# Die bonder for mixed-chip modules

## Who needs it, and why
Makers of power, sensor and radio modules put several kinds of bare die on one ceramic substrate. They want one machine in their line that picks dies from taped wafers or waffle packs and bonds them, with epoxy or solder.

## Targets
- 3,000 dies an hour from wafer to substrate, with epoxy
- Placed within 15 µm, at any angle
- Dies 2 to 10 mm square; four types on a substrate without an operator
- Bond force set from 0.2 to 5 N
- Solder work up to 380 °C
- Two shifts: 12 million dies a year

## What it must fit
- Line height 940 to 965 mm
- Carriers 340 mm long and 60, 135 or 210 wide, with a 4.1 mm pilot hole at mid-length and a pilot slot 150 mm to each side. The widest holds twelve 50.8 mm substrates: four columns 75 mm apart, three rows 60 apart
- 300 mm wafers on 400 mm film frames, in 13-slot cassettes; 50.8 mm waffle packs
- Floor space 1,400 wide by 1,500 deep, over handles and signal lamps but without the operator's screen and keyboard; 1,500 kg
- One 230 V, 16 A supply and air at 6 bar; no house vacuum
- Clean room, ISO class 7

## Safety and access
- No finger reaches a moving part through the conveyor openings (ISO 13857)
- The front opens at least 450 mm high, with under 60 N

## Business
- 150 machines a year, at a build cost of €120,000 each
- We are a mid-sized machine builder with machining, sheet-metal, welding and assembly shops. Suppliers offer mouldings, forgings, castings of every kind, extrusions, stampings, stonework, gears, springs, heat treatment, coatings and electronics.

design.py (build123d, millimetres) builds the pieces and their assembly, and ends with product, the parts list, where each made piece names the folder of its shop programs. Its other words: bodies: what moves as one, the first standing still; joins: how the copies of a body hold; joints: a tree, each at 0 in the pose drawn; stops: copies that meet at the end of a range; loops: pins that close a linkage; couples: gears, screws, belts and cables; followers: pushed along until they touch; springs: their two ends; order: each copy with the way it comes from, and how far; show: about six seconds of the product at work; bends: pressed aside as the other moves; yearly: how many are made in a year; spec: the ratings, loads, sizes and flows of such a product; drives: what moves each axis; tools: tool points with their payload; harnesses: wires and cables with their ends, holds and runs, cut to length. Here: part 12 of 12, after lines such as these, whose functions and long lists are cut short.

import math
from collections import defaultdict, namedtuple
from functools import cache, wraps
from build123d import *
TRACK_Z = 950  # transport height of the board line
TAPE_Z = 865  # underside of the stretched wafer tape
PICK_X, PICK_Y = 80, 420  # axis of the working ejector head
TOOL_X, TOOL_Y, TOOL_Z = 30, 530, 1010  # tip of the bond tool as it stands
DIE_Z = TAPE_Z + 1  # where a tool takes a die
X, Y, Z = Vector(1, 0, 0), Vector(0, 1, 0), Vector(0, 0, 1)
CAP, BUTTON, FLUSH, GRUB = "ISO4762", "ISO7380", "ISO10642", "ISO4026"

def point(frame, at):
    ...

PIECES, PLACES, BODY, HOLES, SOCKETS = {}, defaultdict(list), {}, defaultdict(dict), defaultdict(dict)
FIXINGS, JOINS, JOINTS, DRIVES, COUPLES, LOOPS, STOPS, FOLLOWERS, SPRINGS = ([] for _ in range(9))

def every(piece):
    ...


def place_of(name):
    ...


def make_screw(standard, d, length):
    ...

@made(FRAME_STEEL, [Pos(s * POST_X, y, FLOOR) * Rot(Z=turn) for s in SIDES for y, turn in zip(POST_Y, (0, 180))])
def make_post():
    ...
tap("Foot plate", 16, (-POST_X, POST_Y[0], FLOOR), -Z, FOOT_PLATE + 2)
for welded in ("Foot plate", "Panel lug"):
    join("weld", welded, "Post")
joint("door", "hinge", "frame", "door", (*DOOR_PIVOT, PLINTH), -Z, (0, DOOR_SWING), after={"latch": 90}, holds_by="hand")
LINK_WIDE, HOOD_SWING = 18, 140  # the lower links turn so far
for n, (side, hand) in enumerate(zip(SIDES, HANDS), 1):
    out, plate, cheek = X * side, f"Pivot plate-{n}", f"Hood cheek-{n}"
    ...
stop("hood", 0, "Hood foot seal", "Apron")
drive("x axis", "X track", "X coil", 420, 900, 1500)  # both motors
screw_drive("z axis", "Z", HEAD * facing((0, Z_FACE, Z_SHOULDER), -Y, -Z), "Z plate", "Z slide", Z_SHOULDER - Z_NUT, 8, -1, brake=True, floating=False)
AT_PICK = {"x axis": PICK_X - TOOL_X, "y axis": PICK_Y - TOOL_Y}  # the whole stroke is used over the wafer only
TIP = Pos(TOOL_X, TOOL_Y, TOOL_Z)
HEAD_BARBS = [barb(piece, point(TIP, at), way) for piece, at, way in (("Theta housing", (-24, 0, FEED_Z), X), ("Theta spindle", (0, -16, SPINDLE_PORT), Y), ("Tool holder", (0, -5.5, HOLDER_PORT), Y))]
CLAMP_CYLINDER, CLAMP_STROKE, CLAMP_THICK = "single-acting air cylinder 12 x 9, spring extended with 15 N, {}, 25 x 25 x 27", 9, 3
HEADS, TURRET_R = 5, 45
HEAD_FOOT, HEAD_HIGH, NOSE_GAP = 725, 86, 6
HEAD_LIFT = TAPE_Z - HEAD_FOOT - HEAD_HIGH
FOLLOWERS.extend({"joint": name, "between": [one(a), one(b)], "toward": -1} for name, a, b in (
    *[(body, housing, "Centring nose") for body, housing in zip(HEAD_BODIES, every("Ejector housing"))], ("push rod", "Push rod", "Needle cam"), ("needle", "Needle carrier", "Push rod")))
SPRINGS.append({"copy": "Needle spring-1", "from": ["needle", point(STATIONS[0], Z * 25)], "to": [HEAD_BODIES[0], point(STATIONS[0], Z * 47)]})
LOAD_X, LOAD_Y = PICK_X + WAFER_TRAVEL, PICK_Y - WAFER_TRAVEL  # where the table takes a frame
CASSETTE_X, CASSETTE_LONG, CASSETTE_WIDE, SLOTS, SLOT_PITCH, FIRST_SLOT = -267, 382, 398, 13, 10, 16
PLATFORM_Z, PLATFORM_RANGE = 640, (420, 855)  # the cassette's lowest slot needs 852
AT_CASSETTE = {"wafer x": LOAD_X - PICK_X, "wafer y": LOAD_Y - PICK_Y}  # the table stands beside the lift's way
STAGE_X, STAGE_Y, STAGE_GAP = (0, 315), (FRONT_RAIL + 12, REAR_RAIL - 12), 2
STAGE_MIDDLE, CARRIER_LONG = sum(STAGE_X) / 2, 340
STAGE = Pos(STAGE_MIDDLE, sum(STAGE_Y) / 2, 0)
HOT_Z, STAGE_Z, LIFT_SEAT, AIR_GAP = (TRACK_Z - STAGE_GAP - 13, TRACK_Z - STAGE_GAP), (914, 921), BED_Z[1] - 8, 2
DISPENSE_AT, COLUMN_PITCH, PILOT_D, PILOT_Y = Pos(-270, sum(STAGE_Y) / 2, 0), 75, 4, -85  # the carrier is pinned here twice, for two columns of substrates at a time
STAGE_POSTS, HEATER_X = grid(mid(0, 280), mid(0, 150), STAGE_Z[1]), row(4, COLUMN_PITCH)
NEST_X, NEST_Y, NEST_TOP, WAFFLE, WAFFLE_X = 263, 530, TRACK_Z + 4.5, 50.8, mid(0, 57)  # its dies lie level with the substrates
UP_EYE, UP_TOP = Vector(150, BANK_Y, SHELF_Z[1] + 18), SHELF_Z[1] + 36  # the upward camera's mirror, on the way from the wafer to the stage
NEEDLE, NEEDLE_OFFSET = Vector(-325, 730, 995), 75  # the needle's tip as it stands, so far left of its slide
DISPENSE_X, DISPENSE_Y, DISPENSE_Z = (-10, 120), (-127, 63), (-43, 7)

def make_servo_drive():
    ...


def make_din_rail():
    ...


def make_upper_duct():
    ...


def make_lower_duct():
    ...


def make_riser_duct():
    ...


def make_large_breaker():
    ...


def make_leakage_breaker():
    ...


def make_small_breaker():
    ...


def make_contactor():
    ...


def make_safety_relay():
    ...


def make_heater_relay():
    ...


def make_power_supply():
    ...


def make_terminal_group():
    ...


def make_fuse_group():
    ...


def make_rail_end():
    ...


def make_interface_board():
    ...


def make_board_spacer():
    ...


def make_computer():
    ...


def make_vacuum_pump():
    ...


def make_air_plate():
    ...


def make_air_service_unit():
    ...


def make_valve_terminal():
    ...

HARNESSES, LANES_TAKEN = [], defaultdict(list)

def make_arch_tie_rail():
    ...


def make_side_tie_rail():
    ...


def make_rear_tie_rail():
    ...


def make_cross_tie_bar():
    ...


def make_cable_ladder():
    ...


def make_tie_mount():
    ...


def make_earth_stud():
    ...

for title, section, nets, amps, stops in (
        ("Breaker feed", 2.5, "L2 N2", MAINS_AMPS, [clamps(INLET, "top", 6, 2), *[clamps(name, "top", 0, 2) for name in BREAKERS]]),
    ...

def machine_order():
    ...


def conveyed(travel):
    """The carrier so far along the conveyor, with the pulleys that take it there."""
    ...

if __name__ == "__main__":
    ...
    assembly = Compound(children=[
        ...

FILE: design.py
        *[at * make_servo_drive() for at in PLACES["Servo drive"]],  # Servo drive
        place_of("Din rail") * make_din_rail(),  # Din rail-1
        place_of("Upper duct") * make_upper_duct(),  # Upper duct-1
        place_of("Lower duct") * make_lower_duct(),  # Lower duct-1
        *[at * make_riser_duct() for at in PLACES["Riser duct"]],  # Riser duct
        place_of("Large breaker") * make_large_breaker(),  # Large breaker-1
        place_of("Leakage breaker") * make_leakage_breaker(),  # Leakage breaker-1
        *[at * make_small_breaker() for at in PLACES["Small breaker"]],  # Small breaker
        *[at * make_contactor() for at in PLACES["Contactor"]],  # Contactor
        place_of("Safety relay") * make_safety_relay(),  # Safety relay-1
        place_of("Heater relay") * make_heater_relay(),  # Heater relay-1
        place_of("Power supply") * make_power_supply(),  # Power supply-1
        *[at * make_terminal_group() for at in PLACES["Terminal group"]],  # Terminal group
        place_of("Fuse group") * make_fuse_group(),  # Fuse group-1
        *[at * make_rail_end() for at in PLACES["Rail end"]],  # Rail end
        place_of("Interface board") * make_interface_board(),  # Interface board-1
        *[at * make_board_spacer() for at in PLACES["Board spacer"]],  # Board spacer
        place_of("Computer") * make_computer(),  # Computer-1
        place_of("Vacuum pump") * make_vacuum_pump(),  # Vacuum pump-1
        place_of("Air plate") * make_air_plate(),  # Air plate-1
        place_of("Air service unit") * make_air_service_unit(),  # Air service unit-1
        place_of("Valve terminal") * make_valve_terminal(),  # Valve terminal-1
        *[at * make_arch_tie_rail() for at in PLACES["Arch tie rail"]],  # Arch tie rail
        place_of("Side tie rail") * make_side_tie_rail(),  # Side tie rail-1
        place_of("Rear tie rail") * make_rear_tie_rail(),  # Rear tie rail-1
        place_of("Cross tie bar") * make_cross_tie_bar(),  # Cross tie bar-1
        place_of("Cable ladder") * make_cable_ladder(),  # Cable ladder-1
        *[at * make_tie_mount() for at in PLACES["Tie mount"]],  # Tie mount
        *[at * make_earth_stud() for at in PLACES["Earth stud"]],  # Earth stud
        *[at * make_screw(BUTTON, 3, 6) for at in PLACES["Button screw M3x6"]],  # Button screw M3x6
        *[at * make_screw(BUTTON, 4, 6) for at in PLACES["Button screw M4x6"]],  # Button screw M4x6
        *[at * make_screw(BUTTON, 4, 10) for at in PLACES["Button screw M4x10"]],  # Button screw M4x10
        *[at * make_screw(BUTTON, 5, 12) for at in PLACES["Button screw M5x12"]],  # Button screw M5x12
        *[at * make_screw(BUTTON, 5, 25) for at in PLACES["Button screw M5x25"]],  # Button screw M5x25
        *[at * make_screw(BUTTON, 10, 16) for at in PLACES["Button screw M10x16"]],  # Button screw M10x16
        *[at * make_screw(CAP, 2.5, 6) for at in PLACES["Cap screw M2.5x6"]],  # Cap screw M2.5x6
        *[at * make_screw(CAP, 2.5, 10) for at in PLACES["Cap screw M2.5x10"]],  # Cap screw M2.5x10
        *[at * make_screw(CAP, 3, 8) for at in PLACES["Cap screw M3x8"]],  # Cap screw M3x8
        *[at * make_screw(CAP, 3, 10) for at in PLACES["Cap screw M3x10"]],  # Cap screw M3x10
        *[at * make_screw(CAP, 3, 12) for at in PLACES["Cap screw M3x12"]],  # Cap screw M3x12
        *[at * make_screw(CAP, 3, 16) for at in PLACES["Cap screw M3x16"]],  # Cap screw M3x16
        *[at * make_screw(CAP, 3, 30) for at in PLACES["Cap screw M3x30"]],  # Cap screw M3x30
        *[at * make_screw(CAP, 4, 10) for at in PLACES["Cap screw M4x10"]],  # Cap screw M4x10
        *[at * make_screw(CAP, 4, 12) for at in PLACES["Cap screw M4x12"]],  # Cap screw M4x12
        *[at * make_screw(CAP, 4, 16) for at in PLACES["Cap screw M4x16"]],  # Cap screw M4x16
        *[at * make_screw(CAP, 4, 20) for at in PLACES["Cap screw M4x20"]],  # Cap screw M4x20
        *[at * make_screw(CAP, 4, 25) for at in PLACES["Cap screw M4x25"]],  # Cap screw M4x25
        *[at * make_screw(CAP, 5, 12) for at in PLACES["Cap screw M5x12"]],  # Cap screw M5x12
        *[at * make_screw(CAP, 5, 20) for at in PLACES["Cap screw M5x20"]],  # Cap screw M5x20
        *[at * make_screw(CAP, 5, 60) for at in PLACES["Cap screw M5x60"]],  # Cap screw M5x60
        *[at * make_screw(CAP, 6, 10) for at in PLACES["Cap screw M6x10"]],  # Cap screw M6x10
        *[at * make_screw(CAP, 6, 20) for at in PLACES["Cap screw M6x20"]],  # Cap screw M6x20
        *[at * make_screw(CAP, 6, 35) for at in PLACES["Cap screw M6x35"]],  # Cap screw M6x35
        *[at * make_screw(CAP, 8, 35) for at in PLACES["Cap screw M8x35"]],  # Cap screw M8x35
        *[at * make_screw(CAP, 8, 50) for at in PLACES["Cap screw M8x50"]],  # Cap screw M8x50
        *[at * make_screw(CAP, 12, 55) for at in PLACES["Cap screw M12x55"]],  # Cap screw M12x55
        *[at * make_screw(FLUSH, 3, 8) for at in PLACES["Countersunk screw M3x8"]],  # Countersunk screw M3x8
        *[at * make_screw(FLUSH, 3, 20) for at in PLACES["Countersunk screw M3x20"]],  # Countersunk screw M3x20
        *[at * make_screw(GRUB, 3, 3) for at in PLACES["Set screw M3x3"]],  # Set screw M3x3
        *[at * make_screw(GRUB, 4, 8) for at in PLACES["Set screw M4x8"]],  # Set screw M4x8
        place_of("Set screw M6x12") * make_screw(GRUB, 6, 12),  # Set screw M6x12-1
        place_of("Set screw M10x25") * make_screw(GRUB, 10, 25),  # Set screw M10x25-1
    ])

# Supplies: 230 V 16 A from the mains gland through the main switch and four breakers; 24 V 20 A from the rail supply through the fuse group; air at 5.5 bar; vacuum from the pump.
# Breaker 1 and both contactors: five two-axis servo drives, to the two x coils, the y coil and the z servo (x chain, y chain), the two wafer servos,
#   the lift servo and the three dispenser actuators; the brakes of z, lift and dispenser z are released by their drives.
# Breaker 2 (8 A, 30 mA), the contactors, the heater relay and the thermal cut-out: the four stage heaters. Breaker 3 (6 A): computer, screen, 24 V supply. Breaker 4 (6 A): pump and fans.
# Interface board, 24 V: theta motor, voice coil, index motor, six steppers, valve terminal, lights, tower, buttons, sensors, force reader, thermocouple.
#   Table and turret wait for the ejector's end switch, the belts for those of stage and dispensing table; a pressure switch watches the air, a vacuum switch the tool.
#   Three laser sensors watch the cassette's slots, the gap before its mouth and the frame at its pins; a light barrier finds the dispenser's needle.
# Safety relay: stop button, hood switch and door switch, each in two channels. At once it has the drives brake (the gantry stands in 0.06 s) and drops the board's
#   motor rail (5 A fuse); after 0.5 s it drops the drives' torque, both contactors and the dump valve (2 A fuse).
# Computer: the drives by field bus, the board by USB, three cameras, and the screen with its hub for keyboard, trackball and joystick.
product = {
    "name": "Multi-chip die bonder",
    "yearly": 150,
    "pieces": {name: {**entry, "folder": name.lower().replace(" ", "_")} if "bought" not in entry else
               {**entry, "threads": entry.get("threads", []) + tapped} if (tapped := [
                   {"male": False, "d": h.d, "pitch": h.pitch, "from": h.at, "to": Vector(h.at) + Vector(h.way) * h.depth}
                   for h in HOLES[name].values() if h.kind == "thread"]) else entry for name, entry in PIECES.items()},
    "bodies": {body: [name for name in BODY if BODY[name] == body] for body in dict.fromkeys(BODY.values())},
    "joins": JOINS,
    "joints": JOINTS,
    "stops": STOPS,
    "loops": LOOPS,
    "couples": COUPLES,
    "followers": FOLLOWERS,
    "springs": SPRINGS,
    "drives": DRIVES,
    "harnesses": HARNESSES,
    "bends": [["Dicing tape-1", "Ejector needle-1"]],
    "tools": [{"on": "Bond tool-1", "at": TIP.position, "payload_kg": 0.01},
              {"on": "Stretch ring-1", "at": (PICK_X, PICK_Y, TAPE_Z), "payload_kg": 0.5},
              {"on": "Lift platform-1", "at": (CASSETTE_X, LOAD_Y, PLATFORM_Z), "payload_kg": 6},
              {"on": "Hot plate-1", "at": point(STAGE, Z * HOT_Z[1]), "payload_kg": 2},
              {"on": "Syringe-1", "at": NEEDLE, "payload_kg": 0.05}],
    "order": machine_order(),
    "show": [
        {"move": {"hood": HOOD_SWING, **conveyed(DISPENSE_AT.position.X + COLUMN_PITCH - STAGE_MIDDLE)}, "seconds": 1.2},
        {"move": {**AT_PICK, "wafer x": 30, "wafer y": -20, "ejector lift": HEAD_LIFT + NOSE_GAP, "dispensing table": STAGE_GAP, "dispenser x": 92.5, "dispenser y": -25}, "seconds": 0.6},
        {"move": {"z axis": DIE_Z - TOOL_Z, "dispenser z": DISPENSE_Z[0] + 1}, "seconds": 0.5},
        {"move": {"z axis": 0, "needle cam": 180, "dispenser z": 0, "dispensing table": 0}, "seconds": 0.5},
        {"move": {"x axis": UP_EYE.X - TOOL_X, "y axis": UP_EYE.Y - TOOL_Y, "needle cam": 0, "ejector lift": 0, "wafer x": 60, "dispenser x": 0, "dispenser y": 0, **conveyed(-180)}, "seconds": 0.7},
        {"move": {"x axis": HEATER_X[1] + STAGE_MIDDLE - TOOL_X, "theta": 90, "turret": 360 / HEADS, "flip": 180, **conveyed(0)}, "seconds": 0.6},
        {"move": {"y axis": STAGE.position.Y - TOOL_Y, "stage": STAGE_GAP, "flip": 0}, "seconds": 0.4},
        {"move": {"z axis": TRACK_Z + 3.5 - TOOL_Z, **AT_CASSETTE}, "seconds": 0.65},
        {"move": {"z axis": 0, "cassette lift": 142, "frame seat": CLAMP_STROKE}, "seconds": 0.75},
        {"move": {"gripper": -21}, "seconds": 0.3}],
    "spec": {"grams": 1_300_000, "volts": 230, "watts": 3400, "bar": 5.5, "wafer": 300, "range_c": [20, 425], "hot": dict.fromkeys(every("Stage heater"), 450),
             "flows": [{"of": "air", "bar": -0.8, "in": mouth, "out": outlet, "bore": clear} for mouth, outlet, clear in (
                 (point(TIP, Z * 0.5), place_of(HEAD_BARBS[2]).position, 0.8), (place_of(HEAD_BARBS[1]).position, place_of(HEAD_BARBS[0]).position, 1))],
             "mates": [["Film frame-1", "film frame 300"], ["Cassette-1", "frame slots 300"], ["Wafer-1", "wafer 300"],
                       ["Waffle nest-1", "waffle nest 50.8", [NEST_X + WAFFLE_X[0], NEST_Y, NEST_TOP - 2.5], [0, 0, 1]], ["Screen plate-1", "VESA 100"]]},
}
